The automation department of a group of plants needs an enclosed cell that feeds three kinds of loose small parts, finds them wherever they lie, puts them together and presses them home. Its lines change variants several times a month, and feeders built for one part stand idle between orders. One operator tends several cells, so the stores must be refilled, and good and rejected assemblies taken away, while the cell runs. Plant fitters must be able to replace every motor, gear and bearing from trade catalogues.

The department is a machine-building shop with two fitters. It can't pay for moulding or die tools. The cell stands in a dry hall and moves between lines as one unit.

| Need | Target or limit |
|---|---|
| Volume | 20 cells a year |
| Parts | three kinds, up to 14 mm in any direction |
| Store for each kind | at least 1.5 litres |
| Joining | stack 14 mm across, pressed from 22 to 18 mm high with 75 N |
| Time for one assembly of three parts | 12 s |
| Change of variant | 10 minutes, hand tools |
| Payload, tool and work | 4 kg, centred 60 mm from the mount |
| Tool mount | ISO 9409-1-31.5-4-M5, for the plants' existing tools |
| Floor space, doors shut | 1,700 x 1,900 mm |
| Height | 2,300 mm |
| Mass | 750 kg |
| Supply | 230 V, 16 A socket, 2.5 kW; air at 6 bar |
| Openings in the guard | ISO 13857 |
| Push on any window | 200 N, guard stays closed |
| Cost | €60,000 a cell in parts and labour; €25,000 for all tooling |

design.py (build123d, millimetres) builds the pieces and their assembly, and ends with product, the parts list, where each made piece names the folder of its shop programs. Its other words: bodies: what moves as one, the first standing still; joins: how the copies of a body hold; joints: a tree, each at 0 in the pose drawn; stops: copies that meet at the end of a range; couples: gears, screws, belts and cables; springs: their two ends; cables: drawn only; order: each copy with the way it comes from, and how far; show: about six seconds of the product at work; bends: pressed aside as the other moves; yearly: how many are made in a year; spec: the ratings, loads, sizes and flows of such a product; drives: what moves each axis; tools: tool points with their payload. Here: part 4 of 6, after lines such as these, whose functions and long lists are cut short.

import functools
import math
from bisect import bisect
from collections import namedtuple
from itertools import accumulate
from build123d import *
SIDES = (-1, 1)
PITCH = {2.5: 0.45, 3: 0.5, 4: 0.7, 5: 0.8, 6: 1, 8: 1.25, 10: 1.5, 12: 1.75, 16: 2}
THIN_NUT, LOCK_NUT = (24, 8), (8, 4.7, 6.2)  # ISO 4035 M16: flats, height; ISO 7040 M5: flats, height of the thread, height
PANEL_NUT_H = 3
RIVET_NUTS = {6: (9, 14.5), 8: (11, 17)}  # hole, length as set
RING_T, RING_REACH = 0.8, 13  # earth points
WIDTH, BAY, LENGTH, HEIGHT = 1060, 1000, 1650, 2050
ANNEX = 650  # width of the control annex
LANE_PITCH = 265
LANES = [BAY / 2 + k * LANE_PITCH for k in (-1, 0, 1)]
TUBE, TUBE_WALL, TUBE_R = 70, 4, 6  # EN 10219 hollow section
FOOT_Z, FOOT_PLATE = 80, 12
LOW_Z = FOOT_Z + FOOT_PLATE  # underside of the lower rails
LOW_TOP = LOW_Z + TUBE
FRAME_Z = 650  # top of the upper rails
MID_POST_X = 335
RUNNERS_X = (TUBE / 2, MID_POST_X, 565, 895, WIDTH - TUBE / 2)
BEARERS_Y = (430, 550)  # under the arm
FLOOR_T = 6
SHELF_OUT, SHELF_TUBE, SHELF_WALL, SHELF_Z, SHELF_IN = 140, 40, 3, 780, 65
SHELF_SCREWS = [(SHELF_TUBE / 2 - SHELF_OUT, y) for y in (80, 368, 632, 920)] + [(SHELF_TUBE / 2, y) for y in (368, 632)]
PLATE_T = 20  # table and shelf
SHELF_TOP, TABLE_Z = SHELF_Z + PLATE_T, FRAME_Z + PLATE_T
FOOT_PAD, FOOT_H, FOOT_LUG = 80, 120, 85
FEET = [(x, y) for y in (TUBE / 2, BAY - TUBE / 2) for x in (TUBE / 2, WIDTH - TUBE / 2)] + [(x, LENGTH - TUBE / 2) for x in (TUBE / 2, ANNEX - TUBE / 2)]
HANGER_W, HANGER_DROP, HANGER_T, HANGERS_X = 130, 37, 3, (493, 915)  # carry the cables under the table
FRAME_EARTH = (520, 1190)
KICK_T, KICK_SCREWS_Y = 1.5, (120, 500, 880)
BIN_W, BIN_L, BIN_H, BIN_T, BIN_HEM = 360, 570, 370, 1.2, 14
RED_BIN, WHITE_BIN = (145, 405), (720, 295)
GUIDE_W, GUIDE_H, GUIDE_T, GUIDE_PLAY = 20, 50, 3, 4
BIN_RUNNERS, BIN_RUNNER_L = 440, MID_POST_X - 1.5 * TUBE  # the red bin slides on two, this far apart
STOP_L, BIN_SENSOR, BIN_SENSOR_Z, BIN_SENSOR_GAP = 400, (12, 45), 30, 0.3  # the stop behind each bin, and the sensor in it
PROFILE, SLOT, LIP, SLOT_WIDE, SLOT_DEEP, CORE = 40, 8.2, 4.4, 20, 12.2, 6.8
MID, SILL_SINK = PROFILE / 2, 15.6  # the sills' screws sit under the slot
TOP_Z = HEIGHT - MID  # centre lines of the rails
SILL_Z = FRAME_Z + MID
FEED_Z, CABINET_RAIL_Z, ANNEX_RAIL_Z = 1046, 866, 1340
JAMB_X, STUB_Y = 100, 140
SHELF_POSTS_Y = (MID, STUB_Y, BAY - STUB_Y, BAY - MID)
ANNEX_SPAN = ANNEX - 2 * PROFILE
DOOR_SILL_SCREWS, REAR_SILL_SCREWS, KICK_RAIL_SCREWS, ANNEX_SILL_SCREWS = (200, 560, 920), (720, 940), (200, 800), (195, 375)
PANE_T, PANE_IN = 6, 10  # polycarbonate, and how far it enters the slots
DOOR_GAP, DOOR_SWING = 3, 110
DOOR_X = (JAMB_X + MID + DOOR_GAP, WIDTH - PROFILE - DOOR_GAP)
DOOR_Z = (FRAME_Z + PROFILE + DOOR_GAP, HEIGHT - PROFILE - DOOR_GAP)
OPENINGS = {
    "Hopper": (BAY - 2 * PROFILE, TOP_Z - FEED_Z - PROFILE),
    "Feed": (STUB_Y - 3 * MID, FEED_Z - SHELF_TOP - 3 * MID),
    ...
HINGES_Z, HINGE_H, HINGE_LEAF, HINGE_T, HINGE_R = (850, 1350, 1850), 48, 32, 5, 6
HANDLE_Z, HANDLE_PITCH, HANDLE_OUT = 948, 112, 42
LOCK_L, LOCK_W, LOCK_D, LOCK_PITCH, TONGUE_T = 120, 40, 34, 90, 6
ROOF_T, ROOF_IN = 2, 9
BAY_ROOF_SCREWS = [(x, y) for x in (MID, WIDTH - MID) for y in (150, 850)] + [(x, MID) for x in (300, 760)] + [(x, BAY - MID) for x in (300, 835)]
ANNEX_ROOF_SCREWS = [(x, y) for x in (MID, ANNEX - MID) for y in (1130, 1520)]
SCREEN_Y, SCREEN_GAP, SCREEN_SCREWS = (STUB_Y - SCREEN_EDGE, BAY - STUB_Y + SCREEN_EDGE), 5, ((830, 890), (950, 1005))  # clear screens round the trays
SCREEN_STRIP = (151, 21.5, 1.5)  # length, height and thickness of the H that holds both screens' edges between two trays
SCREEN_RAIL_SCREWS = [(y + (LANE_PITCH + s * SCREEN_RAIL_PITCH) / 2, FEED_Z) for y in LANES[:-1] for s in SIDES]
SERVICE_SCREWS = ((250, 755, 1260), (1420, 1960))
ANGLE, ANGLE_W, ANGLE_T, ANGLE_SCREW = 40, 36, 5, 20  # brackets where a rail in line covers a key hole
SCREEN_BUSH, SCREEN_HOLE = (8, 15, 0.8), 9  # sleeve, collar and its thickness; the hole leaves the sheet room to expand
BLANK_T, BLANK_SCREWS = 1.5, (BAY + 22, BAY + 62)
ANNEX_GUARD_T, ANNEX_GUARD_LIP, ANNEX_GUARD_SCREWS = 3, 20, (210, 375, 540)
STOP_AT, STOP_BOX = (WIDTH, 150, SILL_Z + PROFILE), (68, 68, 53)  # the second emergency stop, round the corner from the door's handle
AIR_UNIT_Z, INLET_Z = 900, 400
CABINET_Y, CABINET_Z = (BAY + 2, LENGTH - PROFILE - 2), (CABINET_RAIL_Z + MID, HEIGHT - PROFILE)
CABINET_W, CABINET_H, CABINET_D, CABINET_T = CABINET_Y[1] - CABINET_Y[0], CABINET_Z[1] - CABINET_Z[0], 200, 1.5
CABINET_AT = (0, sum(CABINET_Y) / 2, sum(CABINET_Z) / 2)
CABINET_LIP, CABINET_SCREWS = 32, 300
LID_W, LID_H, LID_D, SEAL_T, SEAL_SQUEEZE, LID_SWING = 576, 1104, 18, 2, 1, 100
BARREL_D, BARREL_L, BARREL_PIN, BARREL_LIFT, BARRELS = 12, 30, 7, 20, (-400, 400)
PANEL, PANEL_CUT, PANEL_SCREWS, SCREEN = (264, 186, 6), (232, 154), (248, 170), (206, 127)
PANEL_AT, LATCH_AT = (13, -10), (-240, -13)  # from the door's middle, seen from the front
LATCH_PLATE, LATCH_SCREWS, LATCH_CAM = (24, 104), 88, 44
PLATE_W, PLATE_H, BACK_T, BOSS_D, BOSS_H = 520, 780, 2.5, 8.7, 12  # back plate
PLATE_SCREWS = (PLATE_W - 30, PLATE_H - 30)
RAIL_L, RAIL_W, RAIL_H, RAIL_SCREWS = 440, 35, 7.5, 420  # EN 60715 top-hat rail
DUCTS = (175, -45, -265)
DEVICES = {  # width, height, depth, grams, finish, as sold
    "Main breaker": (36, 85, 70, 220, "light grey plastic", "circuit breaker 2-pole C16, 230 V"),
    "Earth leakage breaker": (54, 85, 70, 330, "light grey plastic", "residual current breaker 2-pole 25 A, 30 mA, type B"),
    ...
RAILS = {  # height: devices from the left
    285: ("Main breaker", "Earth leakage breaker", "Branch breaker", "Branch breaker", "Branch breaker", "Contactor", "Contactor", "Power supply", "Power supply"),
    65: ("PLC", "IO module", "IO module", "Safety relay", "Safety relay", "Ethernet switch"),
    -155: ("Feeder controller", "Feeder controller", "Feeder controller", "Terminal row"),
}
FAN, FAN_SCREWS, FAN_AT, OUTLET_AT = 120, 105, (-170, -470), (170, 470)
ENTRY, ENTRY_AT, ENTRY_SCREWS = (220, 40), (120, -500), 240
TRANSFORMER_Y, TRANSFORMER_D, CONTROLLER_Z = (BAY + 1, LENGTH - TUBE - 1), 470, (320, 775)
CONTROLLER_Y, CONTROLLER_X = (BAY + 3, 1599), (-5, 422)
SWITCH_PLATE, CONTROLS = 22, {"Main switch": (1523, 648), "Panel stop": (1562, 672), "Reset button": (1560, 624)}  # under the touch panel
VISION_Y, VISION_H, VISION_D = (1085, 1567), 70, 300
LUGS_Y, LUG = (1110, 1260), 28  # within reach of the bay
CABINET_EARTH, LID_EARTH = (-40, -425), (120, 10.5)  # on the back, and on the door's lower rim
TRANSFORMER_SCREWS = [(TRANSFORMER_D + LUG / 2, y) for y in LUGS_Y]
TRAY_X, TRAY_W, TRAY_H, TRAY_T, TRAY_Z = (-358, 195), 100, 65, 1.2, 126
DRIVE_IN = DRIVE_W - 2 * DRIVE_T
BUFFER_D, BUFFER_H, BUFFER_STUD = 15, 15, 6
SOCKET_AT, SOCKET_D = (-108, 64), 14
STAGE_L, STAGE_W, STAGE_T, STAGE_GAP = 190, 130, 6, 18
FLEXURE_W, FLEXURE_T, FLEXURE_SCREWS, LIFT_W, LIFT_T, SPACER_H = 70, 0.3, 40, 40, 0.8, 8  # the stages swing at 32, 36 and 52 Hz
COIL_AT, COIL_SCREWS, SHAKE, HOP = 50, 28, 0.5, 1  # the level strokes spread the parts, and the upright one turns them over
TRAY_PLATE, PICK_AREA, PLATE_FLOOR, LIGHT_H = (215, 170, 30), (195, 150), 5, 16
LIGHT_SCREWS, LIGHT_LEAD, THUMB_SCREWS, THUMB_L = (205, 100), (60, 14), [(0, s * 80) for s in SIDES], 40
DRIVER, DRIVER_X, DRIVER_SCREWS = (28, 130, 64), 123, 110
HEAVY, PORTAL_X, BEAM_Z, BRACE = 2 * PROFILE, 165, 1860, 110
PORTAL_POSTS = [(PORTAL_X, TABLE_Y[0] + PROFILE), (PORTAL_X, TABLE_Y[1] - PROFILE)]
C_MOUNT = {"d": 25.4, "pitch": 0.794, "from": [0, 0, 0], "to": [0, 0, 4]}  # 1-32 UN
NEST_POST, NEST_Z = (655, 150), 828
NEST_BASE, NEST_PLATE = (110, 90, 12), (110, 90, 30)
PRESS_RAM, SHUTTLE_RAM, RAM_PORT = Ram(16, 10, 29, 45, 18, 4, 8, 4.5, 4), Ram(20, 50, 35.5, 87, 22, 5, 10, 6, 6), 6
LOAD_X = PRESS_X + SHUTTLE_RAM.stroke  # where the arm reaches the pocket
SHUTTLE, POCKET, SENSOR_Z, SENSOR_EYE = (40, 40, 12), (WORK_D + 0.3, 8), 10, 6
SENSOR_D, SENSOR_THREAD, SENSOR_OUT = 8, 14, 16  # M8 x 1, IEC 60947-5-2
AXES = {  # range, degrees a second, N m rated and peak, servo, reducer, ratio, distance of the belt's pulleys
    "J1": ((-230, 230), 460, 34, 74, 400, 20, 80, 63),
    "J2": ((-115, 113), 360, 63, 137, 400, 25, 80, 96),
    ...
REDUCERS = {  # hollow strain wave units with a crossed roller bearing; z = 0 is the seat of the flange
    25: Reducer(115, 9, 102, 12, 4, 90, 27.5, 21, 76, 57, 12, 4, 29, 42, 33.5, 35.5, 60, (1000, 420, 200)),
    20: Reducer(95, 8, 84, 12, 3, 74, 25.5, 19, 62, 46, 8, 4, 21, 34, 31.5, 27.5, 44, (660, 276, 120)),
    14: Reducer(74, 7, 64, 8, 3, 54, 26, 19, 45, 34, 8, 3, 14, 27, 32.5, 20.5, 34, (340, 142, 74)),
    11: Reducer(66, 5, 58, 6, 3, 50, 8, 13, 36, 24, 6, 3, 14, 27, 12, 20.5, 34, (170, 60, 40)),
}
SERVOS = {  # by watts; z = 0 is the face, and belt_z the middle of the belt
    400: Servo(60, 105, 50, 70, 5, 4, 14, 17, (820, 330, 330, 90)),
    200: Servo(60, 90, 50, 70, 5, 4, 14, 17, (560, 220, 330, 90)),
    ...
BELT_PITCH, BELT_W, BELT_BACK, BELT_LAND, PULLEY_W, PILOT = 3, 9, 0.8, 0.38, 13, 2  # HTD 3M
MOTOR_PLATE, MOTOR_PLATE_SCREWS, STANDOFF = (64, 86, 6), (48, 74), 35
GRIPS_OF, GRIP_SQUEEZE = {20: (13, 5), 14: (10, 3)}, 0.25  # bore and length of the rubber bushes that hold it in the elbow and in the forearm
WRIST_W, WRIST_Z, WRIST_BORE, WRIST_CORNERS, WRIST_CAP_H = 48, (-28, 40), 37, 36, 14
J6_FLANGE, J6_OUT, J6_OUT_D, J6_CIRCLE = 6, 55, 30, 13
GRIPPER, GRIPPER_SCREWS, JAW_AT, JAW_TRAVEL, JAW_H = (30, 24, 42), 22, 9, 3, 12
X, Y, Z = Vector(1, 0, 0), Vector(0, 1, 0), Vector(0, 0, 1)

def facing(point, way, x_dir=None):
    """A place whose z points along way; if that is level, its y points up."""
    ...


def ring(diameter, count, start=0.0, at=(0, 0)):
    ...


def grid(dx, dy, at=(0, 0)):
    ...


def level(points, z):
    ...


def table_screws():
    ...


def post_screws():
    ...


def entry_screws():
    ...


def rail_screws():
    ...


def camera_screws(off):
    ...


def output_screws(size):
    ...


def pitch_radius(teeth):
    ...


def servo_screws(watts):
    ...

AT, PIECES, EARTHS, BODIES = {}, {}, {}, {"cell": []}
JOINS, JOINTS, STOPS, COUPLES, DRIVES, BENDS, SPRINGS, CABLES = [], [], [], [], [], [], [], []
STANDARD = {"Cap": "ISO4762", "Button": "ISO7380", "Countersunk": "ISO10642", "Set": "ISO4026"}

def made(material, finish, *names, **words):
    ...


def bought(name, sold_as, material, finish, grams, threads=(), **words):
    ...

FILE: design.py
def tapped(points, way, d, depth, male=False):
    return [{"male": male, "d": d, "pitch": PITCH[d], "from": list(p), "to": list(Vector(p) + way * depth)} for p in points]


def fine_thread(d, length, male=True, start=(0, 0, 0), way=-Z):
    """A panel or sensor thread of pitch 1."""
    return [{"male": male, "d": d, "pitch": 1, "from": list(start), "to": list(Vector(start) + way * length)}]


def panel_nut(d):
    bought(f"Panel nut {d}", f"panel nut M{d} x 1", "brass", "chrome", round(d / 4), fine_thread(d, PANEL_NUT_H, male=False))
    return f"Panel nut {d}"


def place(piece, at, body="cell"):
    """Sets one more copy of a piece, and gives its name."""
    AT.setdefault(piece, []).append(at)
    BODIES.setdefault(body, []).append(f"{piece}-{len(AT[piece])}")
    return BODIES[body][-1]


def placed(name, piece):
    return [at * piece for at in AT[name]]


def spot(frame, point=(0, 0, 0)):
    return [round(v, 4) for v in (frame * Pos(*point)).position]


def heading(frame, way=Z):
    return [round(v, 7) for v in (frame * Pos(*way)).position - frame.position]


def join(how, a, *others):
    JOINS.extend([a, b, how] for b in others)


def joint(name, kind, on, moves, frame, way=Z, **words):
    JOINTS.append({"name": name, "type": kind, "on": on, "moves": moves, "at": spot(frame), "axis": heading(frame, way), **words})

class Group:
    """Steps of assembly. Points and ways are given in frame; new copies go to body."""

    def __init__(self, name, frame=Location(), body="cell"):
        self.name, self.frame, self.body, self.steps = name, frame, body, []

    def seen_from(self, frame, body=None):
        """The same steps, with another frame and body."""
        view = Group(self.name, frame, body or self.body)
        view.steps = self.steps
        return view

    def put(self, items, way=None, travel=0, **words):
        items = items if isinstance(items, list) else [items]
        self.steps.append({"put": items, **({"from": heading(self.frame, way), "travel": travel} if way else {}), **words})
        return items[0] if len(items) == 1 else items

    def add(self, piece, at=Location(), way=None, travel=0, body=None, **words):
        return self.put([place(piece, self.frame * p, body or self.body) for p in (at if isinstance(at, list) else [at])], way, travel, **words)

    def screws(self, head, d, length, points, way=Z, body=None, travel=0, then=None):
        """Screws whose heads bear at points and look along way; then is a second move that brings them into the open."""
        name = f"{head} screw M{d}x{length}"
        PIECES[name] = {"bought": f"{STANDARD[head]} M{d}x{length}"}
        places, travel = [facing(p, way) for p in points], travel or length + 2
        if then:
            return self.add(name, places, body=body, path=[heading(self.frame, move) for move in (way * travel, then)])
        return self.add(name, places, way, travel, body)

    def bulkheads(self, piece, d, places, wall):
        """Fittings that pass through a wall, each with its nut behind it."""
        for at in places:
            view = self.seen_from(self.frame * at)
            view.add(piece, Location(), Z, 20)
            view.add(panel_nut(d), Pos(0, 0, -wall), -Z, 20)

    def sensor(self, piece, d, at, face):
        """A threaded sensor is screwed in until it is set, then locked by a nut on the face that lies this far along its z."""
        view = self.seen_from(self.frame * at)
        view.add(piece, Location(), Z, 60)
        view.add(panel_nut(d), Pos(0, 0, face + PANEL_NUT_H), Z, 50)

    def clinch_nuts(self, d, points, way, sheet):
        """points lie on the sheet's far face, which looks along way."""
        PIECES[f"Clinch nut {d}"] = {"bought": f"CLINCH M{d}"}
        for point in points:
            join("press", sheet, self.add(f"Clinch nut {d}", facing(point, way), way, 5))

    def earth(self, name, at, wall, sheet=None):
        """A ring terminal under a lock nut, on bare metal: on a stud that is pressed into sheet, or else on a bolt."""
        EARTHS[name], view = self.frame * at * Pos(RING_REACH, 0, 2.1), self.seen_from(self.frame * at)
        if sheet:
            join("press", sheet, view.add("Earth stud", Pos(0, 0, -wall), -Z, 15))
        else:
            view.screws("Button", 5, 12 if wall < 5 else 16, [(0, 0, -wall)], -Z)
        view.add("Ring terminal", Location(), Z, 15)
        view.add("Lock nut", Pos(0, 0, RING_T), Z, 15)

    def dowels(self, d, length, points, way, seat):
        """Pins that are pressed into seat for half their length; points lie on its face. The second of a pair is a diamond pin, which gives along their line of centres."""
        name, (first, *others) = f"Dowel {d}x{length}", [Vector(p) - way * (length / 2) for p in points]
        PIECES[name] = {"bought": f"ISO2338 {d}x{length}"}
        join("press", seat, self.add(name, facing(first, way), way, length))
        for foot in others:
            bought(f"Diamond pin {d}x{length}", f"hardened and ground diamond locating pin {d} x {length}, shank m6, lands g6", "steel", "bare steel", round(0.0055 * d * d * length, 1))
            join("press", seat, self.add(f"Diamond pin {d}x{length}", facing(foot, way, foot - first), way, length))

    def order(self):
        """The steps, each after the groups that it takes."""
        groups, steps = [], []
        for step in self.steps:
            inner = [g for g in step["put"] if isinstance(g, Group) and len(g.steps) > 1]
            (groups if self.name else steps).extend(entry for g in inner for entry in g.order())
            steps.append({**step, "put": [f"@{g.name}" if g in inner else g.steps[0]["put"][0] if isinstance(g, Group) else g for g in step["put"]]})
        return groups + [{"group": self.name, "steps": steps}] if self.name else steps


def cable(d, finish, runs, radius=None, offset=(0, 0)):
    """A cable through runs of (body, frame, points), with rounded corners. offset is its place beside another."""
    radius = radius or 3.2 * d
    nodes = [(body, Vector(spot(frame, p))) for body, frame, points in runs for p in points]
    ways = [(b[1] - a[1]).normalized() for a, b in zip(nodes, nodes[1:])]
    side = ways[0].cross(Vector(0.1, 0.2, 1)).normalized()
    entry = lambda body, p, way: [body, [round(v, 2) for v in p + side * offset[0] + way.cross(side) * offset[1]], [round(v, 3) for v in way]]
    through = [entry(*nodes[0], ways[0])]
    for (body, p), a, b in zip(nodes[1:], ways, ways[1:]):
        angle = a.get_angle(b)
        if angle < 0.5:
            through.append(entry(body, p, a))
            continue
        reach, axis = radius * math.tan(math.radians(angle / 2)), Axis((0, 0, 0), a.cross(b))
        if (p - a * reach - Vector(through[-1][1])).dot(a) > 1:
            through.append(entry(body, p - a * reach, a))
        side = side.rotate(axis, angle)
        through.append(entry(body, p + b * reach, b))
    CABLES.append({"d": d, "finish": finish, "through": through + [entry(*nodes[-1], ways[-1])]})


CELL = Group(None)
STEEL, SHEET_STEEL, STAINLESS = "mild steel S235", "steel DC01", "stainless steel 304"
PLATE_ALLOY, SHEET_ALLOY, PROFILE_ALLOY = "aluminium 6061-T6", "aluminium 5052-H32", "aluminium 6063-T6"
PIECES["Lock nut"], PIECES["Earth stud"] = {"bought": "ISO7040 M5"}, {"bought": "STUD M5x12"}
bought("Ring terminal", "bare crimp ring terminal 2.5 mm2, M5", "copper", "tin", 0.8)


FRAME_GREY = "#55544e paint"
made(STEEL, FRAME_GREY, "Tall leg", "Short leg", "Mid post", "Lower rail", "Cross rail", "Front top rail", "Rear top rail", "Hopper side rail", "Bearer", "Annex side rail",
     "Annex end rail", "Shelf outer bar", "Shelf inner bar", "Shelf arm", "Foot plate", "Floor plate", "Bin guide", "Red bin guide", "Bin runner", "Bin stop", "Cable hanger")
PIECES["Bin stop"]["threads"] = fine_thread(BIN_SENSOR[0], GUIDE_T, False, (0, BIN_SENSOR_Z, STOP_L / 2), X)
bought("Bin sensor", "inductive sensor M12 x 1, range 4 mm, 24 V", "brass", "chrome", 25, fine_thread(*BIN_SENSOR, way=Z))
PIECES["Foot plate"]["threads"] = tapped([(0, 0, 0)], Z, 16, FOOT_PLATE)
made(PLATE_ALLOY, "#8c8c88 paint", "Table")
made(PLATE_ALLOY, "#dedbc6 paint", "Shelf plate")
made(SHEET_STEEL, "black paint", "Kick plate")
made(SHEET_STEEL, "#d40a0a paint", "Red bin wrapper", "Red bin side")
made(SHEET_STEEL, "#efebdc paint", "White bin wrapper", folder="red_bin_wrapper")
made(SHEET_STEEL, "#efebdc paint", "White bin side", folder="red_bin_side")
bought("Tube plug", "ribbed plug for square tube 70 x 70", "LDPE", "#55544e plastic", 16)
bought("Shelf plug", "ribbed plug for square tube 40 x 40", "LDPE", "#55544e plastic", 6)
bought("Levelling foot", "levelling foot M16 x 100, base 80 with anchor lug, 1500 kg", "stainless steel", "stainless steel", 520, tapped([(0, 0, FOOT_H)], -Z, 16, FOOT_H - 20, male=True))
for thread, (_, long) in RIVET_NUTS.items():
    bought(f"Rivet nut {thread}", f"knurled blind rivet nut M{thread}, countersunk head, sheet 3 to 5.5", "mild steel", "zinc steel", thread - 2, tapped([(0, 0, -long)], Z, thread, thread))
PIECES["Thin nut M16"] = {"bought": "ISO4035 M16"}

bought("Mains inlet", "wall inlet IEC 60309, 230 V 16 A, with earth", "PA6", "blue plastic", 190)
made(PROFILE_ALLOY, "aluminium", "Corner post", "Cabinet post", "Bay post", "Annex post", "Jamb", "Lock jamb", "Stub post", "Door lintel", "Door sill", "Bay rail", "Side rail", "Kick rail", "Side sill",
     "Rear rail", "Rear sill", "Cabinet rail", "Annex rail", "Annex sill", "Feed sill", "Corner sill", "Door stile", "Door rail")
made("PC", "#a9abd0 clear", *(f"{opening} pane" for opening in OPENINGS), "Lower service pane", "Upper service pane")
bought("Angle bracket", "corner bracket 40 x 40 x 36 for slot 8 profile", "aluminium", "aluminium", 35)
for opening, sizes in OPENINGS.items():
    bought(f"{opening} gasket", f"slot 8 glazing strip for 6 mm panes, {2 * sum(sizes):.0f} long", "rubber EPDM", "grey rubber", round(0.06 * sum(sizes)))
made("PC", "clear", "Lower feed screen", "Upper feed screen")
bought("Screen bush", "collared compression limiter for M6, 8 x 6.4 x 6, collar 15", "mild steel", "zinc steel", 2)
bought("Screen strip", f"H-profile for 6 mm panes, {SCREEN_STRIP[0]} long", "aluminium", "aluminium", 30)
made(SHEET_STEEL, "#74736b paint", "Blanking plate")
made(STEEL, FRAME_GREY, "Annex guard")
made(SHEET_ALLOY, "#d4d7de paint", "Bay roof", "Annex roof")
bought("Slot nut", "T-slot nut for profile, slot 8, M6, steel", "mild steel", "zinc steel", 14, tapped([(0, 0, 1.2)], -Z, 6, 7.6))
for leaf in ("Hinge frame leaf", "Hinge door leaf"):
    bought(leaf, "profile hinge 40, with a stop at 110 degrees", "zinc", "aluminium", 50)
bought("Door handle", "bow handle 112, through holes", "PA6", "black plastic", 55)
bought("Door lock", "coded safety switch, two channels, magnet that latches with 30 N and locks with 500 N, 24 V 6 W", "PA6", "#3b4260 plastic", 380)
bought("Lock actuator", "coded actuator plate of the safety switch", "mild steel", "zinc steel", 140)
bought("Stop station", "emergency stop station, 40 mm head, twist release, 2 NC", "PC", "yellow plastic", 150)
bought("Stop button", "emergency stop station, 40 mm head, twist release, 2 NC", "PC", "red plastic", 30)
bought("Air unit", "filter regulator G1/4, 6 bar, with gauge, coupling plug and 24 V soft start and dump valve", "aluminium", "grey paint", 520)

CABINET_GREY = "#74736b paint"
made(SHEET_STEEL, CABINET_GREY, "Cabinet", "Cabinet front", "Cabinet door")
made("galvanised steel DX51D", "zinc steel", "Back plate")
bought("Cabinet seal", "self-adhesive foam strip 10 x 3, 3.4 m", "foam", "black rubber", 15)
bought("Hinge pin half", "weld-on lift-off hinge 12 x 60 with stop lug, pin half", STEEL, CABINET_GREY, 40)
bought("Hinge socket half", "weld-on lift-off hinge 12 x 60, socket half", STEEL, CABINET_GREY, 20)
bought("Touch panel", "touch panel 9 inch, Ethernet, 24 V 8 W", "PC", "black plastic", 1050, tapped(level(grid(*PANEL_SCREWS), 0), Z, 3, PANEL[2] - 0.7))
bought("Touch screen", "touch panel 9 inch, Ethernet, 24 V 8 W", "glass", "#b4b4b0 plastic", 70)
bought("Latch housing", "quarter-turn cabinet lock with detent, cam 44", "zinc", "#86857c paint", 95)
bought("Latch cam", "quarter-turn cabinet lock with detent, cam 44", "mild steel", "blackened steel", 35)
PIECES["Clinch standoff"] = {"bought": f"STANDOFF M6x{BOSS_H}"}
bought("Device rail", "top-hat rail EN 60715, 35 x 7.5, 440 long", "mild steel", "zinc steel", 150)
bought("Wiring duct", "slotted wiring duct 40 x 60, 440 long", "PVC", "grey plastic", 130)
for device, (*_, mass, look, sold_as) in DEVICES.items():
    bought(device, f"{sold_as}, with rail clip", "PA6", look, mass)
bought("Filter fan", "filter fan 120, 24 V 5 W, 60 m3/h", "ABS", "light grey plastic", 320, tapped(level(grid(FAN_SCREWS, FAN_SCREWS), 0), Z, 4, 10))
bought("Outlet filter", "outlet filter 120", "ABS", "light grey plastic", 90, tapped(level(grid(FAN_SCREWS, FAN_SCREWS), 0), Z, 4, 10))
bought("Cable entry", "split cable entry frame with clamping seals, 220 x 40", "PA6", "black plastic", 140, tapped([(s * ENTRY_SCREWS / 2, 0, 0) for s in SIDES], Z, 4, 14))
bought("Transformer", "cased isolating transformer 230 V 3 kVA with inrush limiter and fan", "mild steel", "#a8625e paint", 52000, tapped([(CONTROLLER_X[1] + LUG / 2, y, CONTROLLER_Z[0]) for y in LUGS_Y], -Z, 6, 12))
bought("Transformer filter", "cased isolating transformer 230 V 3 kVA with inrush limiter and fan", "ABS", "#33332f plastic", 60)
CONTROLLER_NAME = "six-axis robot controller 230 V 2 kVA, with servo drives, safe position zones to PL d, separate two-channel inputs for emergency stop and guard, mode key, emergency stop, reset, and a pendant with enabling switch and brake release"
bought("Arm controller", CONTROLLER_NAME, "mild steel", "#7c7c76 paint", 56000, tapped([(VISION_D + LUG / 2, y, CONTROLLER_Z[1]) for y in LUGS_Y], -Z, 6, 12))
for control, colour in zip(CONTROLS, ("grey", "red", "green")):
    bought(control, CONTROLLER_NAME, "PA6", f"{colour} plastic", 20)
bought("Vision controller", "vision controller, four camera ports with power, 24 V 90 W", "aluminium", "#3f8a84 paint", 6500)

made(STEEL, "zinc steel", "Right side plate", "Left side plate", "Counterweight", "Trim weight", "Spring axle", "Leaf clamp", "Riser")
made(STEEL, "#dedbc6 paint", "Drive base")
made("stainless spring steel 301", "stainless steel", "Hopper leaf", "Upright leaf", "Flat leaf", flexible=True)
made(STAINLESS, "stainless steel", "Hopper tray", "Tray roof", "Tray pad", "Stage clamp", "Leaf strip")
made("stainless steel 430", "stainless steel", "Fill lid")
made(SHEET_ALLOY, "aluminium", "Tray carrier", "Platform casing")
made(PLATE_ALLOY, "aluminium", "Stage", "Top stage", "Leaf spacer")
made("acetal (POM)", "white plastic", "Feeder plate")
bought("Rubber buffer", "anti-vibration mount 15 x 15, 40 Shore A, 30 N/mm, stud M4 and thread M4, plated ends", "rubber NR", "grey rubber", 9, tapped([(0, 0, 0)], -Z, 4, BUFFER_STUD, male=True) + tapped([(0, 0, BUFFER_H)], -Z, 4, 6))
MAGNET_NAME = "vibratory solenoid actuator: potted magnet 230 V 50 Hz 35 VA with its sheathed lead and its armature, 90 N"
bought("Feeder magnet", MAGNET_NAME, "electrical steel", "black paint", 520, [t for s in SIDES for t in tapped([(x, s * DRIVE_IN / 2, 0) for x in (-7, 7)], Y * -s, 5, 12)])
bought("Armature", MAGNET_NAME, "electrical steel", "bare steel", 90, [t for s in SIDES for t in tapped([(0, s * DRIVE_IN / 2, 5.5 * k) for k in SIDES], Y * -s, 5, 12)])
bought("Feeder socket", "five-pin panel socket with its plug, moulded onto its lead, IP65, 230 V, thread M14 x 1", "PA6", "black plastic", 14, fine_thread(SOCKET_D, 12))
bought("Lid magnet", "block magnet 20 x 5 x 8, neodymium, nickel plated, 20 N on thin sheet", "steel", "chrome", 6)
bought("Lid pad", "self-adhesive rubber pad 10 x 8 x 3, 45 Shore A", "rubber EPDM", "black rubber", 0.3)
bought("Lead bush", "push-in cable bush 9 x 6, ribbed", "TPE", "black rubber", 0.3)
bought("Stage spacer", "spacer sleeve 15 x 4.5 x 15", "mild steel", "zinc steel", 19)
bought("Flat coil magnet", "flat voice coil actuator 24 V 2.5 A, 45 N, with end stops", "mild steel", "zinc steel", 190, tapped([(0, s * COIL_SCREWS / 2, 0) for s in SIDES], Z, 4, 8))
bought("Flat coil", "flat voice coil actuator 24 V 2.5 A, 45 N, with end stops", "copper", "copper", 45, tapped([(0, s * COIL_SCREWS / 2, STAGE_GAP) for s in SIDES], -Z, 4, 4))
bought("Round coil magnet", "round voice coil actuator 24 V 2.5 A, 45 N, with end stops", "mild steel", "zinc steel", 95, tapped([(0, 0, 0)], Z, 4, 6 - HOP))
bought("Round coil", "round voice coil actuator 24 V 2.5 A, 45 N, with end stops", "copper", "copper", 35, tapped([(s * 8, 0, 2 * SPACER_H + LIFT_T) for s in SIDES], -Z, 3, 6))
bought("Backlight", "LED backlight 195 x 150, 24 V 12 W, with strobe input", "aluminium", "aluminium", 620, tapped(level(THUMB_SCREWS, LIGHT_H), -Z, 4, LIGHT_H))
bought("Thumb screw", "knurled thumb screw M4 x 40, with locking patch", "stainless steel", "stainless steel", 11, tapped([(0, 0, 0)], -Z, 4, THUMB_L, male=True))
bought("Platform driver", "three-channel voice coil driver with Ethernet and light output, 24 V 8 A", "aluminium", "black paint", 260, tapped([(0, s * DRIVER_SCREWS / 2, 0) for s in SIDES], Z, 4, 8))

made(PROFILE_ALLOY, "aluminium", "Portal post", "Portal beam", "Nest post", "Tie rail")
made(SHEET_ALLOY, "black paint", "Camera bracket", "Nest camera bracket")
made(SHEET_ALLOY, "#4c4e56 paint", "Shroud")
made(PLATE_ALLOY, "aluminium", "Nest base", "Nest plate", "Press bridge", "End plate")
made("acetal (POM)", "black plastic", "Shuttle")
made("stainless steel 420", "stainless steel", "Press punch")
made(STAINLESS, "#77756f paint", "Reject duct", "Good duct", "Chute back")
made(STAINLESS, "stainless steel", "Reject slide", "Reject funnel", "Good funnel")
bought("Corner brace", "corner bracket 110 x 110 x 80 for slot 8 profile, with cover", "aluminium", "dark grey paint", 480)
bought("Camera", "5 MP Ethernet camera, C-mount, 24 V 3 W", "aluminium", "black paint", 90, tapped(camera_screws(0), X, 3, 5) + [{"male": False, **C_MOUNT}])
bought("Lens", "C-mount lens 35 mm", "aluminium", "black paint", 95, [{"male": True, **C_MOUNT}])
bought("Valve terminal", "valve terminal, five 5/2 valves 24 V 1 W, with a pressure switch", "aluminium", "dark grey paint", 780)
bought("Nest sensor", "diffuse light sensor M8 x 1, side looking, range 20 mm, 24 V", "stainless steel", "stainless steel", 22, fine_thread(SENSOR_D, 50, start=(0, 0, 10)))
bought("Cylinder switch", "magnetic cylinder switch with its clamp clip, for a 4 mm round slot, 24 V", "PA6", "black plastic", 0.4)
bought("Sensor box", "distributor box for five M8 sensors, with its trunk plug, 24 V", "PA6", "yellow plastic", 90)
PIECES["Nest plate"]["threads"] = fine_thread(SENSOR_D, SENSOR_THREAD, False, (LOAD_X, -NEST_PLATE[1] / 2, SENSOR_Z), Y)
PIECES["Press punch"]["threads"] = tapped([(0, 0, 0)], -Z, 4, 11)
bought("Press pillar", "spacer sleeve 10 x 5.5 x 40", "stainless steel", "stainless steel", 17)
for use, ram, masses in (("Press", PRESS_RAM, (80, 15)), ("Shuttle", SHUTTLE_RAM, (205, 55))):
    sold_as = f"compact air cylinder {ram.bore} x {ram.stroke}, double acting, magnetic piston, inside thread M{ram.thread}, with flow control fittings"
    bought(f"{use} cylinder", sold_as, "aluminium", "aluminium", masses[0], tapped(level(grid(ram.pitch, ram.pitch), 0), Z, ram.screw, 10))
    bought(f"{use} rod", sold_as, "stainless steel", "stainless steel", masses[1], tapped([(0, 0, -ram.out)], Z, ram.thread, ram.thread + 6))
PIECES["Punch stud"], PIECES["Shuttle stud"] = {"bought": "ROD M4x16"}, {"bought": "ROD M6x20"}
bought("Safety washer", "serrated safety washer for M6, 10 x 6.4 x 0.7", "spring steel", "blackened steel", 0.3)
bought("Arm cable bush", "split cable bush 40, solid rubber, slit to its holes: two of 10 and one of 4", "rubber EPDM", "black rubber", 30)
bought("Nest cable bush", "split cable bush 40, solid rubber, slit to its holes: one of 5 and four of 4", "rubber EPDM", "black rubber", 32)

ARM_BLUE, ARM_GREY, CAST_ALLOY = "#4a55b4 paint", "#8f9096 paint", "aluminium A356"
made(CAST_ALLOY, ARM_GREY, "Arm base", "Shoulder", "Upper arm", "Forearm")
made(CAST_ALLOY, ARM_BLUE, "Elbow")
made(PLATE_ALLOY, ARM_GREY, "Deck", "Turret", "Forearm hub", "Wrist")
made(PLATE_ALLOY, "aluminium", "Motor plate", "Support cheek", "Finger")
made(SHEET_ALLOY, "aluminium", "Connector plate", "Tool crown")
made(SHEET_STEEL, "zinc steel", "Motor bracket")
made("stainless steel 303", "stainless steel", "Trunnion", "Tool flange")
made("PA12", ARM_BLUE, "Shoulder cover", "Motor cap", "Lower arm cover", "Upper arm cover", "Elbow cover", "Belt cover", "Cable cover", "Wrist cap")
made("PA12", "white plastic", "Cable liner 25", "Cable liner 20", "Cable liner 14", "Shoulder loom guide", "Upper loom guide")
made("FR4", "green plastic", "Brake board")
for ranges, speed, rated, peak, watts, size, ratio, apart in AXES.values():
    m = SERVOS[watts]
    sold_as = f"AC servo motor {m.frame} frame, {watts} W, 3000 rpm rated and 6500 at most, with 24 V spring brake and absolute safety encoder to PL d"
    if not apart:
        sold_as = f"servo actuator: {watts} W motor, 6500 rpm at most, with 24 V spring brake and absolute encoder, strain wave reducer 11, {ratio} to 1, flying lead"
        bought("Wrist gear housing", sold_as, "steel", "blackened steel", 120)
        bought("Wrist gear output", sold_as, "steel", "bare steel", 55, tapped(level(ring(J6_CIRCLE, 4, 45), J6_OUT - WRIST_Z[1]), -Z, 3, 8))
        bought("Wrist gear input", sold_as, "steel", "bare steel", 15)
    for part, look, mass in zip(("stator", "rotor", "brake", "encoder"), ("black paint", "bare steel", "aluminium", "black plastic"), m.grams):
        bought(f"Servo {watts} {part}", sold_as, "steel", look, mass, tapped(level(servo_screws(watts), 0), -Z, m.screw, 9) if part == "stator" and apart else ())
    if apart:
        r = REDUCERS[size]
        sold_as = f"strain wave reducer, {'flat hollow unit 14' if size == 11 else f'hollow unit {size}'}, {ratio} to 1, with crossed roller bearing and seals"
        bought(f"Reducer {size} housing", sold_as, "steel", "blackened steel", r.grams[0])
        bought(f"Reducer {size} output", sold_as, "steel", "bare steel", r.grams[1], tapped(level(output_screws(size), r.out_z), -Z, r.out_screw, 8))
        bought(f"Reducer {size} input", sold_as, "steel", "bare steel", r.grams[2], tapped(level(ring(r.hub_circle, 3), -r.hub_z), Z, 3, 7))
        bought(f"Reducer {size} pulley", f"timing pulley HTD 3M, {r.teeth} teeth, bore {r.bore}, for the reducer's hub", "aluminium", "aluminium", r.teeth - 10)
        bought(f"Motor pulley {r.teeth}", f"timing pulley HTD 3M, {r.teeth} teeth, flanged, bore {m.shaft}", "aluminium", "aluminium", r.teeth, tapped([(m.shaft / 2, 0, 0)], X, 4, pitch_radius(r.teeth) - 2 - m.shaft / 2))
        length = r.teeth * BELT_PITCH + 2 * apart
        bought(f"Belt {length}", f"timing belt HTD 3M, {BELT_W} wide, endless, {length} long", "rubber", "black rubber", round(length / 50), flexible=True)
bought("Standoff", "hexagon standoff M5 x 35, male and female", "mild steel", "zinc steel", 13, tapped([(0, 0, 0)], Z, 5, 8, male=True) + tapped([(0, 0, -STANDOFF)], Z, 5, 12))
bought("Arm socket", "keyed circular socket 20 with its plug, 28 poles, 10 A, thread M20 x 1", "zinc", "chrome", 60, fine_thread(20, 14))
bought("Air port", "push-in bulkhead union 4 to 2, thread M10 x 1", "brass", "chrome", 12, fine_thread(10, 14))
bought("Trunnion bush", "push-in cable bush 14 x 12, ribbed", "TPE", "black rubber", 0.5)
bought("Air bush", "push-in cable bush 14 x 10, ribbed", "TPE", "black rubber", 0.7)
bought("Loom clip", "lined P-clip 14, 10 wide", "PA6", "black plastic", 1.5)
bought("Tool clip", "lined P-clip 6.5, 10 wide", "PA6", "black plastic", 0.8)
for size, (bundle, _) in GRIPS_OF.items():
    bought(f"Loom grip {size}", f"split strain relief bush, hole {REDUCERS[size].bore - 1}, bundle {bundle}", "TPE", "black rubber", round(size / 10))
bought("Peel shim", "slotted laminated shim 14 x 14 x 1, layers of 0.05", "stainless steel", "stainless steel", 1.2)
bought("Crown washer", "serrated safety washer for M5, 9 x 5.3 x 0.6", "spring steel", "blackened steel", 0.2)
bought("Board spacer", "spacer sleeve 6 x 3.4 x 7", "PA6", "white plastic", 0.2)
PIECES["Wrist bearing inner"] = PIECES["Wrist bearing outer"] = {"bought": "BEARING 6804"}
GRIPPER_NAME = "rack and pinion air cylinder gripper 16, parallel jaws, stroke 6, 34 N, spring to open"
bought("Gripper body", GRIPPER_NAME, "aluminium", "aluminium", 85, tapped([(s * GRIPPER_SCREWS / 2, 0, 0) for s in SIDES], Z, 3, 8))
bought("Gripper switch", "magnetic cylinder switch with its clamp clip, two set points, for a 4 mm round slot, 24 V", "PA6", "black plastic", 0.4)
bought("Gripper pinion", GRIPPER_NAME, "steel", "bare steel", 1)
JAWS = ("Gripper jaw", "Gripper counter jaw")
for jaw_name in JAWS:
    bought(jaw_name, GRIPPER_NAME, "steel", "bare steel", 7, tapped([(JAW_AT + 2.5, 0, GRIPPER[2] + z) for z in (3.2, 9.2)], -X, 3, 5))


BIN_STOPS = [facing((RED_BIN[0] + BIN_W / 2, RED_BIN[1] + STOP_L / 2, LOW_TOP), -Y), facing((RUNNERS_X[2] - TUBE / 2, WHITE_BIN[1] + BIN_L / 2, LOW_TOP), X)]
BIN_SENSOR_AT = facing((BIN_SENSOR_GAP, BIN_SENSOR_Z, STOP_L / 2), X)


def weld_base():
    """The two side frames are welded flat, then joined by the cross rails. All seams are MIG fillets."""
    half, low, high = TUBE / 2, LOW_Z + TUBE / 2, FRAME_Z - TUBE / 2
    frames = []
    for y, rail in ((half, "Front top rail"), (BAY - half, "Rear top rail")):
        side = Group(rail.replace("top rail", "frame"))
        lower = side.add("Lower rail", facing((TUBE, y, low), X))
        tall = side.add("Tall leg", facing((half, y, LOW_Z), Z, Y), -X, 50)
        short = side.add("Short leg", facing((WIDTH - half, y, LOW_Z), Z, -Y), X, 50)
        post = side.add("Mid post", facing((MID_POST_X, y, LOW_TOP), Z, Y), Y, 100)
        upper = side.add(rail, facing((TUBE, y, high), X), Z, 150)
        join("weld", lower, tall, short, post)
        join("weld", upper, tall, short, post)
        for leg, x in ((tall, half), (short, WIDTH - half)):
            join("weld", leg, side.add("Foot plate", Pos(x, y, FOOT_Z), -Z, 30))
        frames.append(dict(group=side, lower=lower, tall=tall, short=short, upper=upper))
    front, rear = frames
    CELL.put(front["group"])
    ends = {RUNNERS_X[0]: "tall", RUNNERS_X[-1]: "short"}
    runners = CELL.add("Cross rail", [facing((x, TUBE, low), Y) for x in RUNNERS_X], Y, 100)
    hopper_rail = CELL.add("Hopper side rail", facing((1.5 * TUBE, TUBE, high), Y), Y, 100)
    far_rail = CELL.add("Cross rail", facing((WIDTH - half, TUBE, high), Y), Y, 100)
    shelf_z = SHELF_Z - SHELF_TUBE / 2
    inner = CELL.add("Shelf inner bar", facing((SHELF_TUBE / 2, TUBE, shelf_z), Y), Y, 100)
    CELL.put(rear["group"], Y, 100)
    for side in frames:
        for runner, x in zip(runners, RUNNERS_X):
            join("weld", runner, side[ends.get(x, "lower")])
        join("weld", side["upper"], hopper_rail, far_rail)
        join("weld", side["tall"], inner)
    bearers = CELL.add("Bearer", [facing((2 * TUBE, y, high), X) for y in BEARERS_Y], Z, 250)
    for bearer in bearers:
        join("weld", bearer, hopper_rail, far_rail)
    for rail, x, y in [(rear["upper"], x, BAY - half) for x in HANGERS_X] + [(bearer, HANGERS_X[1], y) for bearer, y in zip(bearers, BEARERS_Y)]:
        join("weld", rail, CELL.add("Cable hanger", Pos(x, y, FRAME_Z - TUBE), -Z, 50))
    arms = CELL.add("Shelf arm", [facing((0, y, shelf_z), -X) for y in (SHELF_TUBE / 2, BAY - SHELF_TUBE / 2)], -X, 50)
    outer = CELL.add("Shelf outer bar", facing((SHELF_TUBE / 2 - SHELF_OUT, 0, shelf_z), Y), -X, 50)
    for arm, side in zip(arms, frames):
        join("weld", arm, side["tall"], outer)
    side_rail = CELL.add("Annex side rail", facing((ANNEX - half, BAY, low), Y), Y, 50)
    end_rail = CELL.add("Annex end rail", facing((0, LENGTH - half, low), X), Y, 50)
    join("weld", side_rail, rear["lower"], end_rail)
    join("weld", CELL.add("Floor plate", Pos(0, 0, LOW_Z - FLOOR_T), -Z, 50), rear["lower"], side_rail, end_rail)
    join("weld", end_rail, *CELL.add("Foot plate", [Pos(x, y, FOOT_Z) for x, y in FEET[4:]], -Z, 30))
    join("weld", runners[3], CELL.add("Bin guide", facing((WHITE_BIN[0] + BIN_W / 2 + GUIDE_PLAY, WHITE_BIN[1] + BIN_L / 2, LOW_TOP), -Y), -Y, 700))
    skids = CELL.add("Bin runner", [facing((TUBE, RED_BIN[1] + s * BIN_RUNNERS / 2, LOW_TOP - SHELF_TUBE / 2), X) for s in SIDES], Z, 100)
    guides = CELL.add("Red bin guide", [facing((x, RED_BIN[1] + s * (BIN_L / 2 + GUIDE_PLAY), LOW_TOP), X * s) for s, x in zip(SIDES, (MID_POST_X + TUBE_R, TUBE_R))], Z, 50)
    for bar in skids + guides:
        join("weld", bar, *runners[:2])
    for at, rails in zip(BIN_STOPS, (runners[1:2], runners[2:4])):
        join("weld", CELL.add("Bin stop", at, Z, 60), *rails)
    CELL.earth("frame", Pos(*FRAME_EARTH, LOW_Z), FLOOR_T)
    table, shelf = table_screws(), SHELF_SCREWS
    for rail, thread, points in (
        (front["upper"], 8, level(table[0:6:2], FRAME_Z)),
        (rear["upper"], 8, level(table[1:6:2], FRAME_Z)),
        *((bearer, 8, level(table[6 + k::2], FRAME_Z)) for k, bearer in enumerate(bearers)),
        (front["upper"], 6, [(x, MID, FRAME_Z) for x in DOOR_SILL_SCREWS]),
        (rear["upper"], 6, [(x, BAY - MID, FRAME_Z) for x in REAR_SILL_SCREWS]),
        (hopper_rail, 6, [(JAMB_X, y, FRAME_Z) for y in KICK_RAIL_SCREWS]),
        (side_rail, 6, [(ANNEX - MID, BAY + PROFILE + s, LOW_TOP) for s in ANNEX_SILL_SCREWS]),
        (end_rail, 6, [(PROFILE + s, LENGTH - MID, LOW_TOP) for s in ANNEX_SILL_SCREWS]),
        (outer, 6, level(shelf[:4], SHELF_Z)),
        (inner, 6, level(shelf[4:], SHELF_Z)),
    ):
        join("crimp", rail, *CELL.add(f"Rivet nut {thread}", [Pos(*p) for p in points], Z, 20))
    for side, y in zip(frames, (half, BAY - half)):
        join("press", side["upper"], CELL.add("Tube plug", facing((WIDTH, y, high), X), X, 20))
    for x, way in ((0, -X), (ANNEX, X)):
        join("press", end_rail, CELL.add("Tube plug", facing((x, LENGTH - half, low), way), way, 20))
    for y, way in ((0, -Y), (BAY, Y)):
        join("press", outer, CELL.add("Shelf plug", facing((SHELF_TUBE / 2 - SHELF_OUT, y, shelf_z), way), way, 20))
    for k, (x, y) in enumerate(FEET):
        foot = Group(f"foot {k + 1}")
        foot.add("Levelling foot", Pos(x, y, 0))
        foot.add("Thin nut M16", Pos(x, y, FOOT_Z - THIN_NUT[1]), Z, FOOT_H - FOOT_Z + 15)
        CELL.put(foot, -Z, FOOT_H - FOOT_Z + 5)
    for at in BIN_STOPS:
        CELL.sensor("Bin sensor", BIN_SENSOR[0], at * BIN_SENSOR_AT, GUIDE_T - BIN_SENSOR_GAP)
    return runners[:2] + skids, runners[2:4]


def lay_table():
    """The posts that stand on the table are screwed to it from below."""
    table = Group("table")
    plate = table.add("Table", Pos(0, 0, FRAME_Z))
    posts = [table.put(Member("Portal post", (x, y, TABLE_Z), Z, BEAM_Z - TABLE_Z, (False, False)), Z, 30) for x, y in PORTAL_POSTS]
    stand = table.put(Member("Nest post", (*NEST_POST, TABLE_Z), Z, NEST_Z - TABLE_Z, (False, False)), Z, 30)
    table.screws("Countersunk", 8, 35, level(post_screws(), FRAME_Z), -Z)
    CELL.put(table, Z, 150)
    CELL.screws("Button", 8, 40, level(table_screws(), TABLE_Z))
    return plate, posts, stand


def insert_bins():
    for colour, (x, y), way, runners in (("Red", RED_BIN, -X, RUNNERS[0]), ("White", WHITE_BIN, -Y, RUNNERS[1])):
        box = Group(f"{colour.lower()} bin", Pos(x, y, LOW_TOP))
        wrapper = box.add(f"{colour} bin wrapper")
        for s in SIDES:
            join("weld", wrapper, box.add(f"{colour} bin side", facing((s * BIN_W / 2, 0, 0), Z, X * s), X * s, 30))
        CELL.put(box, way, 620)
        join("rests", wrapper, *runners)

class Member(Group):
    """A length of profile, made ready with its slot nuts and with the connector screws whose heads slide into the next profile's slot."""

    def __init__(self, piece, start, way, length, ends=(True, True), body="cell", roll=0):
        super().__init__(f"{piece} {len(AT.get(piece, ())) + 1}".lower(), body=body)
        self.way, self.length, self.slid_in = way, length, []
        self.copy = self.add(piece, facing(start, way) * Rot(0, 0, roll))
        for wanted, point, out in zip(ends, (Vector(start), Vector(start) + way * length), (-way, way)):
            if wanted:
                self.screws("Button", 8, 20, [point + out * LIP], out)

    def fasten(self, group, head, length, points, way, through, travel=0, then=None):
        """Screws from group, whose heads bear at points, through a piece this thick into slot nuts."""
        if not self.slid_in:
            self.steps.append({"put": self.slid_in, "from": list(self.way), "travel": self.length + 30})
        self.slid_in += [place("Slot nut", facing(Vector(p) - way * (through + LIP), way, self.way), self.body) for p in points]
        return group.screws(head, 6, length, points, way, self.body, travel, then)


def upright(piece, x, y, foot):
    return Member(piece, (x, y, foot), Z, HEIGHT - foot, (False, False))


def glazed(opening, corner, along, body="cell"):
    """A pane in its gasket; corner is the opening's lower corner, on the profiles' centre plane."""
    width, height = OPENINGS[opening]
    group = Group(f"{opening} window {len(AT.get(f'{opening} pane', ())) + 1}".lower(), facing(Vector(corner) + along * (width / 2) + Z * (height / 2), along.cross(Z)), body)
    group.add(f"{opening} pane")
    group.add(f"{opening} gasket", in_place="wound")
    return group


def screw_pane(group, post, seats, way):
    group.add("Screen bush", [facing(seat, way) for seat in seats], way, 10)
    post.fasten(group, "Button", 16, [seat + way * SCREEN_BUSH[2] for seat in seats], way, PANE_T + SCREEN_BUSH[2])


def fit_screen(group, stubs, k):
    """The lower screen is there before the hoppers, with its strips; the upper one drops over their trays and into the strips."""
    screen = group.add(("Lower feed screen", "Upper feed screen")[k], facing((PROFILE, 0, 0), X), Z, 240)
    if not k:
        seats = [Pos(PROFILE + PANE_T / 2, y + LANE_PITCH / 2, SHELF_TOP + TRAY_Z - SCREEN_GAP) for y in LANES[:-1]]
        join("glue", screen, *group.add("Screen strip", seats, Z, 20))
    for y, stub in stubs.items():
        screw_pane(group, stub, [Vector(PROFILE + PANE_T, y, z) for z in SCREEN_SCREWS[k]], X)


def lay_shelf():
    """The posts that stand on the shelf are screwed to it from below."""
    shelf = Group("shelf")
    shelf.add("Shelf plate", Pos(0, 0, SHELF_Z))
    for piece, y in zip(("Corner post", "Cabinet post"), SHELF_POSTS_Y[::3]):
        shelf.add(piece, Pos(MID, y, SHELF_TOP), Z, 30)
    stubs = {y: shelf.put(Member("Stub post", (MID, y, SHELF_TOP), Z, FEED_Z - MID - SHELF_TOP, (False, False)), Z, 30) for y in SHELF_POSTS_Y[1:3]}
    shelf.screws("Countersunk", 8, 35, [(MID, y, SHELF_Z) for y in SHELF_POSTS_Y], -Z)
    shelf.add("Kick plate", Pos(SHELF_IN, 0, 0), X, 30)
    shelf.screws("Button", 5, 10, [(SHELF_IN + KICK_T, y, SHELF_Z + PLATE_T / 2) for y in KICK_SCREWS_Y], X)
    fit_screen(shelf, stubs, 0)
    CELL.put(shelf, Z, 130)
    CELL.screws("Countersunk", 6, 35, level(SHELF_SCREWS, SHELF_TOP))
    CELL.add("Kick rail", facing((JAMB_X, PROFILE, SILL_Z), Y), Z, 200)
    CELL.screws("Button", 6, 45, [(JAMB_X, y, FRAME_Z + PROFILE - SLOT_DEEP) for y in KICK_RAIL_SCREWS], travel=70)
    return stubs

def raise_guard():
    """Rails and windows slide down the posts' slots, the lowest first. Each connector is tightened through its key hole before the next piece covers that."""
    span, right, rear, end, back = BAY - 2 * PROFILE, WIDTH - MID, BAY - MID, LENGTH - MID, ANNEX - MID
    drop = lambda item, z: CELL.put(item, Z, HEIGHT + 30 - z)
    m = {"annex post": upright("Annex post", back, BAY + MID, LOW_TOP), "end posts": {x: upright("Annex post", x, end, LOW_TOP) for x in (back, MID)}}
    for member in (upright("Bay post", right, MID, FRAME_Z), upright("Bay post", right, rear, FRAME_Z), upright("Bay post", back, rear, FRAME_Z), m["annex post"], *m["end posts"].values()):
        CELL.put(member, Z, 100)

    front = Group("door frame")
    front.put(Member("Door sill", (JAMB_X - MID, MID, SILL_Z), X, WIDTH - JAMB_X - MID, (False, True)))
    m["hinge jamb"] = front.put(Member("Jamb", (JAMB_X, MID, SILL_Z + MID), Z, TOP_Z - SILL_Z - PROFILE), -X, 50)
    front.put(Member("Corner sill", (PROFILE, MID, SHELF_TOP + MID), X, OPENINGS["Corner"][0], (True, False)), -X, 30)
    front.put(glazed("Corner", (PROFILE, MID, SHELF_TOP + PROFILE), X), Z, 1220)
    m["lintel"] = front.put(Member("Door lintel", (PROFILE, MID, TOP_Z), X, WIDTH - 2 * PROFILE), X, 120)
    drop(front, FRAME_Z)
    CELL.screws("Button", 6, 45, [(x, MID, FRAME_Z + PROFILE - SLOT_DEEP) for x in DOOR_SILL_SCREWS], travel=70, then=Y * -100)

    side = Group("side wall")
    side.put(Member("Side rail", (right, PROFILE, SILL_Z), Y, span))
    m["lock jamb"] = side.put(Member("Lock jamb", (right, 3 * MID, SILL_Z + MID), Z, TOP_Z - SILL_Z - PROFILE), -Y, 50)
    m["side sill"] = side.put(Member("Side sill", (right, 2 * PROFILE, SILL_Z + PROFILE), Y, span - PROFILE), Z, 1360)
    side.put(glazed("Side", (right, 2 * PROFILE, SILL_Z + 3 * MID), Y), Z, 1320)
    m["side"] = side.put(Member("Side rail", (right, PROFILE, TOP_Z), Y, span), Y, 960)
    drop(side, FRAME_Z)

    drop(Member("Rear sill", (ANNEX, rear, SILL_Z), X, OPENINGS["Rear"][0]), FRAME_Z)
    CELL.screws("Button", 6, 40, [(x, rear, FRAME_Z + PROFILE - SILL_SINK) for x in REAR_SILL_SCREWS], travel=60)
    drop(glazed("Rear", (ANNEX, rear, SILL_Z + MID), X), FRAME_Z)
    m["rear"] = drop(Member("Rear rail", (ANNEX, rear, TOP_Z), X, OPENINGS["Rear"][0]), TOP_Z - MID)

    for name, z in (("under cabinet", CABINET_RAIL_Z), ("over cabinet", TOP_Z)):
        m[name] = drop(Member("Cabinet rail", (MID, BAY, z), Y, LENGTH - BAY - PROFILE), z - MID)
    for y in (PROFILE, BAY - STUB_Y + MID):
        drop(Member("Feed sill", (MID, y, SHELF_TOP + MID), Y, OPENINGS["Feed"][0]), SHELF_TOP)
        drop(glazed("Feed", (MID, y, SHELF_TOP + PROFILE), Y), SHELF_TOP)
    feed_rail = drop(Member("Bay rail", (MID, PROFILE, FEED_Z), Y, span), FEED_Z - MID)
    screw_pane(CELL, feed_rail, [Vector(PROFILE + PANE_T, y, z) for y, z in SCREEN_RAIL_SCREWS], X)
    drop(glazed("Hopper", (MID, PROFILE, FEED_Z + MID), Y), FEED_Z)
    m["hopper"] = drop(Member("Bay rail", (MID, PROFILE, TOP_Z), Y, span, (True, False)), TOP_Z - MID)
    m["partition"] = drop(Member("Annex rail", (PROFILE, rear, TOP_Z), X, ANNEX_SPAN, (True, False)), TOP_Z - MID)
    for corner, way, members in (((PROFILE, BAY - PROFILE), -Y, ("hopper", "partition")), ((ANNEX - PROFILE, BAY), Y, ("annex post", "partition"))):
        at = facing((*corner, TOP_Z), Z, way)
        CELL.add("Angle bracket", at, Z, 50)
        for name, seat, out in zip(members, ((ANGLE_SCREW, ANGLE_T, 0), (ANGLE_T, ANGLE_SCREW, 0)), (Y, X)):
            m[name].fasten(CELL, "Button", 16, [spot(at, seat)], Vector(heading(at, out)), ANGLE_T, 60)

    for name, start, way, glass in (("annex end", Vector(PROFILE, end, 0), X, False), ("annex back", Vector(back, BAY + PROFILE, 0), Y, True)):
        drop(Member("Annex sill", start + Z * (LOW_TOP + MID), way, ANNEX_SPAN), LOW_TOP)
        CELL.screws("Button", 6, 40, [start + way * s + Z * (LOW_TOP + PROFILE - SILL_SINK) for s in ANNEX_SILL_SCREWS], travel=60)
        if glass:
            drop(glazed("Annex lower", start + Z * (LOW_TOP + PROFILE), way), LOW_TOP)
        drop(Member("Annex rail", start + Z * ANNEX_RAIL_Z, way, ANNEX_SPAN), ANNEX_RAIL_Z - MID)
        if glass:
            drop(glazed("Annex upper", start + Z * (ANNEX_RAIL_Z + MID), way), ANNEX_RAIL_Z)
        m[name] = drop(Member("Annex rail", start + Z * TOP_Z, way, ANNEX_SPAN), TOP_Z - MID)
    CELL.add("Blanking plate", Pos(PROFILE, 0, 0), X, 20)
    m["under cabinet"].fasten(CELL, "Button", 12, [(PROFILE + BLANK_T, y, CABINET_RAIL_Z) for y in BLANK_SCREWS], X, BLANK_T)
    CELL.add("Annex guard", path=[list(X * 300), list(Y * 100)])
    m["annex post"].fasten(CELL, "Button", 14, [(back, BAY - ANNEX_GUARD_T, z) for z in ANNEX_GUARD_SCREWS], -Y, ANNEX_GUARD_T, 100, X * 500)
    return m


def close_guard(m):
    """Service panes, roof, door, lock, stop button and air unit."""
    for piece, heights in zip(("Lower service pane", "Upper service pane"), SERVICE_SCREWS):
        CELL.add(piece, facing((0, LENGTH + PANE_T, 0), -Y), Y, 30)
        for x, post in m["end posts"].items():
            screw_pane(CELL, post, [Vector(x, LENGTH + PANE_T, z) for z in heights], Y)
    CELL.add("Bay roof", Pos(0, 0, HEIGHT), Z, 30)
    CELL.add("Annex roof", Pos(0, 0, HEIGHT), Z, 30)
    rails = ("hopper", "hopper", "side", "side", "lintel", "lintel", "partition", "rear", "over cabinet", "over cabinet", "annex back", "annex back")
    for rail, point in zip(rails, level(BAY_ROOF_SCREWS + ANNEX_ROOF_SCREWS, HEIGHT + ROOF_T)):
        m[rail].fasten(CELL, "Button", 12, [point], Z, ROOF_T)

    switch = CELL.add("Door lock", facing((WIDTH - PROFILE, 3 * MID, HANDLE_Z), -X) * Rot(0, 0, 180), -Y, 150)
    m["lock jamb"].fasten(CELL, "Cap", 20, [(WIDTH - PROFILE - 9, 3 * MID, HANDLE_Z + s * LOCK_PITCH / 2) for s in SIDES], -X, 9, 60)

    door, (wide, high) = Group("door", body="door"), OPENINGS["Door"]
    hinge_x, handle_x = DOOR_X[0] + MID, DOOR_X[1] - MID
    hinge_stile, lock_stile = (Member("Door stile", (x, MID, DOOR_Z[0]), Z, high + 2 * PROFILE, (False, False), "door") for x in (hinge_x, handle_x))
    door.put(hinge_stile)
    door.put(Member("Door rail", (hinge_x + MID, MID, DOOR_Z[0] + MID), X, wide, body="door"), -Z, 60)
    door.put(lock_stile, Z, 60)
    door.put(glazed("Door", (hinge_x + MID, MID, DOOR_Z[0] + PROFILE), X, "door"), Z, high + 60)
    door.put(Member("Door rail", (hinge_x + MID, MID, DOOR_Z[1] - MID), X, wide, body="door"), Z, 60)
    door.add("Door handle", facing((handle_x, 0, HANDLE_Z), -Y), -Y, 20)
    lock_stile.fasten(door, "Cap", 20, [(handle_x, -9, HANDLE_Z + s * HANDLE_PITCH / 2) for s in SIDES], -Y, 9)
    actuator = door.add("Lock actuator", facing((handle_x, PROFILE, HANDLE_Z), Y), Y, 20)
    lock_stile.fasten(door, "Countersunk", 16, [(handle_x, PROFILE + TONGUE_T, HANDLE_Z + s * LOCK_PITCH / 2) for s in SIDES], Y, TONGUE_T)
    CELL.put(door, -Y, 80)
    pin = Pos(DOOR_X[0] - DOOR_GAP / 2, -HINGE_R, 0)
    for z in HINGES_Z:
        leaves = CELL.put([place("Hinge frame leaf", pin * Pos(0, 0, z)), place("Hinge door leaf", pin * Pos(0, 0, z), "door")], -Y, 20)
    m["hinge jamb"].fasten(CELL, "Countersunk", 16, [(JAMB_X, -HINGE_T, z) for z in HINGES_Z], -Y, HINGE_T)
    hinge_stile.fasten(CELL, "Countersunk", 16, [(hinge_x, -HINGE_T, z) for z in HINGES_Z], -Y, HINGE_T)
    joint("door", "hinge", "cell", "door", pin * Pos(0, 0, HINGES_Z[1]), -Z, range=[0, DOOR_SWING], holds_by="hand")
    STOPS.extend([{"joint": "door", "at": 0, "between": [actuator, switch]}, {"joint": "door", "at": DOOR_SWING, "between": [leaves[0], hinge_stile.copy]}])

    station = facing(STOP_AT, X, Z)
    CELL.put([place("Stop station", station), place("Stop button", station * Pos(0, 0, STOP_BOX[2]))], X, 20)
    m["side sill"].fasten(CELL, "Button", 16, [spot(station, (0, s * (STOP_BOX[1] / 2 + 10), 5)) for s in SIDES], X, 5, 100)
    CELL.add("Mains inlet", facing((ANNEX, BAY + MID, INLET_Z), X), X, 20)
    m["annex post"].fasten(CELL, "Button", 16, [(ANNEX + 5, BAY + MID, INLET_Z + s * 55) for s in SIDES], X, 5, 100)
    CELL.add("Air unit", facing((ANNEX, BAY + MID, AIR_UNIT_Z), X), X, 20)
    m["annex post"].fasten(CELL, "Button", 16, [(ANNEX + 5, BAY + MID, AIR_UNIT_Z + s * 75) for s in SIDES], X, 5, 100)

def stack_controls():
    CELL.put([place("Transformer", Location()), place("Transformer filter", Location())], -X, 560)
    CELL.screws("Cap", 6, 10, level(TRANSFORMER_SCREWS, LOW_Z + 4))
    CELL.put([place("Arm controller", Location()), *(place(name, facing((CONTROLLER_X[0] - SWITCH_PLATE, *at), -X)) for name, at in CONTROLS.items())], -X, 520)
    CELL.screws("Cap", 6, 12, [(CONTROLLER_X[1] + LUG / 2, y, CONTROLLER_Z[0] + 4) for y in LUGS_Y])
    CELL.add("Vision controller", Location(), -X, 400)
    CELL.screws("Cap", 6, 12, [(VISION_D + LUG / 2, y, CONTROLLER_Z[1] + 4) for y in LUGS_Y])


CABINET_FRONT = facing(CABINET_AT, -X)
CABINET_BACK = CABINET_FRONT * Pos(0, 0, -CABINET_D)
BACK_PLATE = CABINET_BACK * Pos(0, 0, BOSS_H + BACK_T)


def fit_cabinet(m):
    plate = Group("back plate", BACK_PLATE)
    plate.clinch_nuts(4, level(rail_screws(), -BACK_T), -Z, plate.add("Back plate", Pos(0, 0, -BACK_T)))
    for piece, heights, floor in (("Device rail", RAILS, 1), ("Wiring duct", DUCTS, 2)):
        rails = plate.add(piece, [Pos(0, y, 0) for y in heights], Z, 20)
        plate.screws("Button", 4, 8, [(s * RAIL_SCREWS / 2, y, floor) for y in heights for s in SIDES], travel=70)
        for rail, (y, devices) in zip(rails, RAILS.items() if piece == "Device rail" else ()):
            x = 20 - RAIL_L / 2
            for device in devices:
                join("clamp", rail, plate.add(device, Pos(x + DEVICES[device][0] / 2, y, RAIL_H), X, PLATE_W))
                x += DEVICES[device][0] + 4

    box, hinge = Group("cabinet", CABINET_BACK), Pos(-BARREL_D / 2, CABINET_AT[1] - LID_W / 2 - BARREL_D / 2 - 1, CABINET_AT[2])
    shell = box.add("Cabinet")
    front = box.add("Cabinet front", Pos(0, 0, CABINET_D - CABINET_T), Z, 20)
    join("weld", shell, front)
    join("press", shell, *box.add("Clinch standoff", [Pos(x, y, 0) for x, y in grid(*PLATE_SCREWS)], -Z, 20))
    box.earth("cabinet", Pos(*CABINET_EARTH, CABINET_T), CABINET_T, shell)
    pins = box.seen_from(hinge).add("Hinge pin half", [Pos(0, 0, z) for z in BARRELS], -X, 20)
    join("weld", front, *pins)
    seal = box.add("Cabinet seal", Pos(0, 0, CABINET_D), Z, 40)
    join("glue", front, seal)
    for piece, at in (("Filter fan", FAN_AT), ("Outlet filter", OUTLET_AT), ("Cable entry", ENTRY_AT)):
        box.add(piece, Pos(*at, 0) * Rot(180, 0, 0), -Z, 20)
    box.screws("Button", 4, 10, level(grid(FAN_SCREWS, FAN_SCREWS, FAN_AT) + grid(FAN_SCREWS, FAN_SCREWS, OUTLET_AT) + entry_screws(), CABINET_T), travel=CABINET_D + 20)
    box.put(plate, Z, CABINET_D)
    box.seen_from(BACK_PLATE).screws("Button", 6, 12, level(grid(*PLATE_SCREWS), 0), travel=CABINET_D + 20)
    CELL.put(box, -X, CABINET_D + 80)
    for rail, z, way in (("under cabinet", CABINET_Z[0] + CABINET_T, Z), ("over cabinet", CABINET_Z[1] - CABINET_T, -Z)):
        m[rail].fasten(CELL, "Button", 12, [(MID, CABINET_AT[1] + s * CABINET_SCREWS / 2, z) for s in SIDES], way, CABINET_T, 60, X * -100)

    face = CABINET_FRONT * Pos(0, 0, SEAL_T + LID_D)
    door = Group("cabinet door", face, "cabinet door")
    leaf = door.add("Cabinet door", Rot(0, 180, 0))
    join("weld", leaf, *door.seen_from(hinge).add("Hinge socket half", [Pos(0, 0, z) for z in BARRELS], -Y, 20))
    door.earth("cabinet door", facing((LID_EARTH[0], CABINET_T - LID_H / 2, -LID_EARTH[1]), Y, X), CABINET_T, leaf)
    door.clinch_nuts(3, [(LATCH_AT[0], LATCH_AT[1] + s * LATCH_SCREWS / 2 + 6, -CABINET_T) for s in SIDES], -Z, leaf)
    join("glue", *door.put([place("Touch panel", face * Pos(*PANEL_AT, 0), door.body), place("Touch screen", face * Pos(*PANEL_AT, PANEL[2] - 1.5), door.body)], Z, 70))
    door.screws("Cap", 3, 6, level(grid(*PANEL_SCREWS, PANEL_AT), -CABINET_T), -Z, travel=60)
    CELL.put(door, path=[list(Z * (BARREL_LIFT + 2)), list(X * -120)])
    latch = face * Pos(*LATCH_AT, 0)
    parts = [place("Latch housing", latch, door.body), place("Latch cam", latch, "cabinet latch")]
    CELL.put(parts, -X, 60, turn={"at": spot(latch), "axis": heading(latch), "angle": -90})
    CELL.seen_from(latch, door.body).screws("Countersunk", 3, 10, [(0, s * LATCH_SCREWS / 2 + 6, 5) for s in SIDES])
    joint("cabinet door", "hinge", "cell", "cabinet door", hinge, range=[0, LID_SWING], holds_by="hand", after={"cabinet latch": 90})
    joint("cabinet latch", "hinge", "cabinet door", "cabinet latch", latch, range=[0, 90], holds_by=parts)
    STOPS.extend([{"joint": "cabinet door", "at": 0, "between": [leaf, seal]}, {"joint": "cabinet door", "at": LID_SWING, "between": [leaf, pins[0]]}])
